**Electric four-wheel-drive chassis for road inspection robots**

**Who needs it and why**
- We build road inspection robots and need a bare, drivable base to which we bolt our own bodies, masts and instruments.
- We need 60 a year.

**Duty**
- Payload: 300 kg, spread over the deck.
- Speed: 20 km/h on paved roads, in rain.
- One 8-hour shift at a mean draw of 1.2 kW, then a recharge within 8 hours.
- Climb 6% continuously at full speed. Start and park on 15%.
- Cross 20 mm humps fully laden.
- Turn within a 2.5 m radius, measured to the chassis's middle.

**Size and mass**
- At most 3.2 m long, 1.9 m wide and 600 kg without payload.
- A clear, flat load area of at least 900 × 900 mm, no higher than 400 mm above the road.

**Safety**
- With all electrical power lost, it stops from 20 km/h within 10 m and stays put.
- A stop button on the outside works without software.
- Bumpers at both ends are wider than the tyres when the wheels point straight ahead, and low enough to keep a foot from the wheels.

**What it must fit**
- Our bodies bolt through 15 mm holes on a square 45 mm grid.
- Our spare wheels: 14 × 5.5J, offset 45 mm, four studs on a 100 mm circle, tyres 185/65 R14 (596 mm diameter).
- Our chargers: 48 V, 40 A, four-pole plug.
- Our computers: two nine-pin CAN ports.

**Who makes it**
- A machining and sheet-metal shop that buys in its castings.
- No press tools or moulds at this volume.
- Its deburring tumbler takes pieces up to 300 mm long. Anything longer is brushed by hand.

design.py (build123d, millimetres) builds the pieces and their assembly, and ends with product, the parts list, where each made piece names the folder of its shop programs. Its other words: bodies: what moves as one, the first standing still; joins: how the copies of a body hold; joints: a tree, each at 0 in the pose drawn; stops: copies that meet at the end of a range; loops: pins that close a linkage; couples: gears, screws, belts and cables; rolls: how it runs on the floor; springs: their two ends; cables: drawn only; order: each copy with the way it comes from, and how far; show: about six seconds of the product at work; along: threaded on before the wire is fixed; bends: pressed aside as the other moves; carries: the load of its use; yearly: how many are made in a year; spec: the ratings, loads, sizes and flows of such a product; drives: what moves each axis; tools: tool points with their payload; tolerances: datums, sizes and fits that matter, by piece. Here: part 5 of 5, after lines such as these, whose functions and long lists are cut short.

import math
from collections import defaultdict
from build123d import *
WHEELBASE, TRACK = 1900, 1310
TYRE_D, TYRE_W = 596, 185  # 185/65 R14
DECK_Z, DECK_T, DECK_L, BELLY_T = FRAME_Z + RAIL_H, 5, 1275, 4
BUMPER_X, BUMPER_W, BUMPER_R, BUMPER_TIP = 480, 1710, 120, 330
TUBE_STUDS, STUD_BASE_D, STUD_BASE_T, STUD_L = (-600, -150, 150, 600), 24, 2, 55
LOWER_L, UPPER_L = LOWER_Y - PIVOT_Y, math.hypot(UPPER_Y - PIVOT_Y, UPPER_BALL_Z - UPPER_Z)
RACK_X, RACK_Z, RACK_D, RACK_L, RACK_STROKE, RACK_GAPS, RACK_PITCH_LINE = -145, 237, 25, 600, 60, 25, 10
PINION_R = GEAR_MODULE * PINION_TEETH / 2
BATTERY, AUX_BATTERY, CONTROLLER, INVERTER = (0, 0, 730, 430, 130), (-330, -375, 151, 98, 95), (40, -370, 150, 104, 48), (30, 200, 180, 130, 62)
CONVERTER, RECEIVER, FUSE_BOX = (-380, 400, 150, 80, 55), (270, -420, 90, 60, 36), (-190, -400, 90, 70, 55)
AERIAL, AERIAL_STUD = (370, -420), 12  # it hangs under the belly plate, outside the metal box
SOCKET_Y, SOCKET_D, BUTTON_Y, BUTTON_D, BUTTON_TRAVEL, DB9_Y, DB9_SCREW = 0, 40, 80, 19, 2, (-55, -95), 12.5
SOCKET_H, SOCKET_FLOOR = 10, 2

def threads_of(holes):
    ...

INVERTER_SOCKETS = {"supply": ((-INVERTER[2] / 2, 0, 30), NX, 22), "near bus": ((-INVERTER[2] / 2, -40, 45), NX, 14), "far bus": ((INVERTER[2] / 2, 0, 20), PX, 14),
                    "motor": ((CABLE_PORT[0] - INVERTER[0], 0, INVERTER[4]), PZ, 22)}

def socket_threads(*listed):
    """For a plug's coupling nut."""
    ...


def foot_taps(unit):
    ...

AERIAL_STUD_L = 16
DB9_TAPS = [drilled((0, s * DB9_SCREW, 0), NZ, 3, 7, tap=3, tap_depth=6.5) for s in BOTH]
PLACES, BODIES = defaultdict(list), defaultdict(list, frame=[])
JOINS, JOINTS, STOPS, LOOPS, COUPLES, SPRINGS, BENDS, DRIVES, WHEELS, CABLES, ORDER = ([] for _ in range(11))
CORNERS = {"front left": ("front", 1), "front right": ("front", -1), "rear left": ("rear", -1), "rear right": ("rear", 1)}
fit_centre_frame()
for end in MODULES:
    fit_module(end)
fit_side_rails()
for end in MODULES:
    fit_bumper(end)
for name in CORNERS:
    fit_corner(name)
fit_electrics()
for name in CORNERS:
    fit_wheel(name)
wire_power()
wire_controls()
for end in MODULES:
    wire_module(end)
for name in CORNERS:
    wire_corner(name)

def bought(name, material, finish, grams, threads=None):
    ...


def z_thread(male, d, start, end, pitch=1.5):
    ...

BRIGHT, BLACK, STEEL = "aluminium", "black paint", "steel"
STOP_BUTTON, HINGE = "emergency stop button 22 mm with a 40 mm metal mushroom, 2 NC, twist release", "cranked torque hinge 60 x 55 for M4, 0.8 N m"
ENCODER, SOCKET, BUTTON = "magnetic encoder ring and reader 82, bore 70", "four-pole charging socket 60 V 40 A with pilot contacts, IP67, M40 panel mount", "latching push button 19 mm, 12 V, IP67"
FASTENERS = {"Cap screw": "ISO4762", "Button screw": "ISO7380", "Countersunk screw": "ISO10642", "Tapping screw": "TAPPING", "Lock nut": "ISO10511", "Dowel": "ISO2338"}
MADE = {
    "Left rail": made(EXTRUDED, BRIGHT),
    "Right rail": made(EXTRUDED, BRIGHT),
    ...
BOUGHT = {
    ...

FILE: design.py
    "Inverter": bought("three-phase inverter 48 V, 60 A supply, 120 A phase, CAN, IP67", "aluminium", BLACK, 2200, [*threads_of(foot_taps(INVERTER)), *socket_threads(INVERTER_SOCKETS["motor"])]),
    "Motor plug": bought("hybrid motor plug for three phases and ten signals, keyed, with coupling nut, IP67", "brass", "nickel", 85, z_thread(False, INVERTER_SOCKETS["motor"][2], 0, SOCKET_H - SOCKET_FLOOR, 1)),
    "Radio receiver": bought("radio receiver 12 V 1 W with aerial socket, CAN, IP67", "ABS", "black plastic", 150, threads_of(foot_taps(RECEIVER))),
    "Aerial": bought("low-profile aerial 50 x 18 with M12x1 stud, IP67", "ABS", "black plastic", 45, z_thread(True, AERIAL_STUD, 0, AERIAL_STUD_L, 1)),
    "Aerial nut": bought("panel nut M12x1", "brass", "nickel", 4, z_thread(False, AERIAL_STUD, 0, 4, 1)),
    "Auxiliary battery": bought("sealed lead battery 12 V 12 Ah", "ABS", "black plastic", 3600),
    "Stop button": bought(STOP_BUTTON, "stainless steel", "stainless steel", 45, z_thread(True, 22, -12, 0)),
    "Stop button head": bought(STOP_BUTTON, "aluminium", "chrome", 45),
    "Charging socket": bought(SOCKET, "PA6", "black plastic", 90, z_thread(True, SOCKET_D, -30, 0)),
    "Charging socket nut": bought("panel nut M40x1.5", "PA6", "black plastic", 8, z_thread(False, SOCKET_D, 0, 7)),
    "Power button": bought(BUTTON, "stainless steel", "stainless steel", 25, z_thread(True, BUTTON_D, -28, 0, 1)),
    "Power button cap": bought(BUTTON, "stainless steel", "stainless steel", 5),
    "Cable grommet": bought("sleeve grommet for a 25 mm hole, 40 long, epdm", "rubber", "black rubber", 7),
    "Blind grommet": bought("blind sleeve grommet for a 25 mm hole, 40 long, flange 50, epdm", "rubber", "black rubber", 13),
    "Port grommet": bought("slit grommet for a 50 mm hole, 20 long, with holes of 11, 7 and 7, epdm", "rubber", "black rubber", 45),
    "Bulkhead grommet": bought("edge grommet for a 130 mm hole in 12 mm plate, epdm", "rubber", "black rubber", 13),
    "Axle grommet": bought("sealing grommet for an 18 mm bore and an 11 mm cable, 25 long, epdm", "rubber", "black rubber", 6),
    "Slot grommet": bought("slit slide-in grommet for a 12 mm slot in a 3 mm wall, sealing on a 6 mm cable, epdm", "rubber", "black rubber", 1),
    "Stud spacer": bought("flanged spacer 9 x 12 x 40, flange 22 x 2", "aluminium", BRIGHT, 7),
    "Hardened dowel": bought("hardened dowel pin 10 m6 x 30, steel, ISO 8734", "steel", STEEL, 18),
    "Power button nut": bought("panel nut M19x1", "brass", "nickel", 4, z_thread(False, BUTTON_D, 0, 3, 1)),
    "Data socket": bought("sealed DB9 panel socket with flange seal, moulded lead and M3 nuts, IP67", "steel", "nickel", 9, threads_of(DB9_TAPS)),
    "Hatch hinge leaf": bought(HINGE, "stainless steel", "stainless steel", 65),
    "Hatch hinge flap": bought(HINGE, "stainless steel", "stainless steel", 55),
    "Weld stud": bought("aluminium weld stud M8x55 on a 24 mm base", "aluminium", BRIGHT, 9, z_thread(True, 8, STUD_BASE_T + 1, STUD_L, 1.25)),
    "Bumper apron": bought("epdm strip 110 x 5, 1875 long, punched for nine M6 screws", "rubber", "black rubber", 1240),
    "Apron washer": bought("large washer 6.4 x 18 x 1.6, stainless", "stainless steel", "stainless steel", 2.8),
    "Stud nut M12": bought("all-metal flange lock nut M12x1.5, class 10", "steel", "zinc steel", 22, z_thread(False, 12, 0, 12)),
    "Thin nut M14": {"bought": "ISO4035 M14x1.5"},
    "Thin nut M20": {"bought": "ISO4035 M20x1.5"},
    **{name: {"bought": name.replace(kind, standard)} for name in PLACES for kind, standard in FASTENERS.items() if name.startswith(kind)},
}

LOCK, JACKING = 0.9 * math.degrees(RACK_STROKE / PINION_R), 1.2  # on lock, the leaning kingpins press the wheels into their springs
HUMP = 20  # the bumpers pass over it, laden
KERB = math.degrees(math.asin(HUMP / LOWER_L))


def sprung(front, rear):
    return {f"{name} suspension": front if end == "front" else rear for name, (end, _) in CORNERS.items()}


product = {
    "name": "Four-wheel-drive inspection robot chassis",
    "yearly": 60,
    "pieces": {**{name: {"folder": name.lower().replace(" ", "_").replace("-", "_"), **entry} for name, entry in MADE.items()}, **BOUGHT},
    "bodies": dict(BODIES),
    "joins": JOINS,
    "joints": JOINTS,
    "stops": STOPS,
    "loops": LOOPS,
    "couples": COUPLES,
    "springs": SPRINGS,
    "bends": BENDS,
    "drives": DRIVES,
    "rolls": {"along": [-1, 0, 0], "wheels": WHEELS},
    "tools": [{"on": "Deck-1", "at": [0, 0, DECK_Z + DECK_T], "payload_kg": 300}],
    "tolerances": {"together": [["Knuckle", "Steering arm"]]},  # the dowels' holes are reamed through both, and they stay a pair
    "carries": [{"on": ["Deck-1"], "newtons": 3000}],
    # Rail        Source                                Feeds
    # 48 V 250 A  battery, disconnect, fuse, contactor  fuse block: four inverters (60 A peak each), two steering motors with their brakes (20 A), converter (10 A)
    # Charging    socket, 48 V 40 A                     a 50 A branch of the fuse block, behind contactor, fuse and disconnect; its pilot wakes the controller, which keeps the brakes on
    # 3 phases    each inverter, by its plug            its hub motor: 4 mm2, 37 A rated, 112 A for 8 s, in one cable with the Hall, thermistor and encoder cores
    # 12 V 30 A   converter and auxiliary battery       fuse box, with a fuse and a cable for each: front brake unit (8 A), rear brake unit (8 A), controller (1.5 A)
    # CAN         controller                            battery; in each module a chain of brake unit, steering driver with its angle sensor, and both inverters; second bus: receiver, DB9 ports
    # Stop loop   controller, 12 V 1 A                  both stop buttons, in series with the contactor's coil and with both brake units' release valves. Button, watchdog, a cut cable or
    #                                                   lost 12 V vent the rear spring brakes with no command; the units add the service brakes, and without 48 V the steering is braked
    # Power on    power button, by the service cable    the controller's own switch, which it holds on until it has parked and opened the contactor
    "cables": CABLES,
    "order": ORDER,
    "show": [
        {"move": {"roll": 900, **sprung(0, 0)}, "seconds": 1.2},
        {"move": {"roll": 1500, "front steering": LOCK, "rear steering": LOCK, **sprung(JACKING, JACKING)}, "seconds": 1.2},
        {"move": {"roll": 2100, "front steering": -LOCK, "rear steering": LOCK, **sprung(JACKING, JACKING)}, "seconds": 1.2},
        {"move": {"roll": 2700, "front steering": 0, "rear steering": 0, **sprung(0, 0)}, "seconds": 1},
        {"move": {"roll": 3000, **sprung(KERB, 0)}, "seconds": 0.6},
        {"move": {"roll": 3600, **sprung(0, KERB)}, "seconds": 0.6},
        {"move": {"roll": 3900, **sprung(0, 0)}, "seconds": 0.6},
    ],
    "spec": {"grams": 540000,
             "size": [WHEELBASE + 2 * BUMPER_X, BUMPER_W, TYRE_D], "volts": 48, "watts": 1200, "run_hours": 8},  # the mean draw over a shift
}
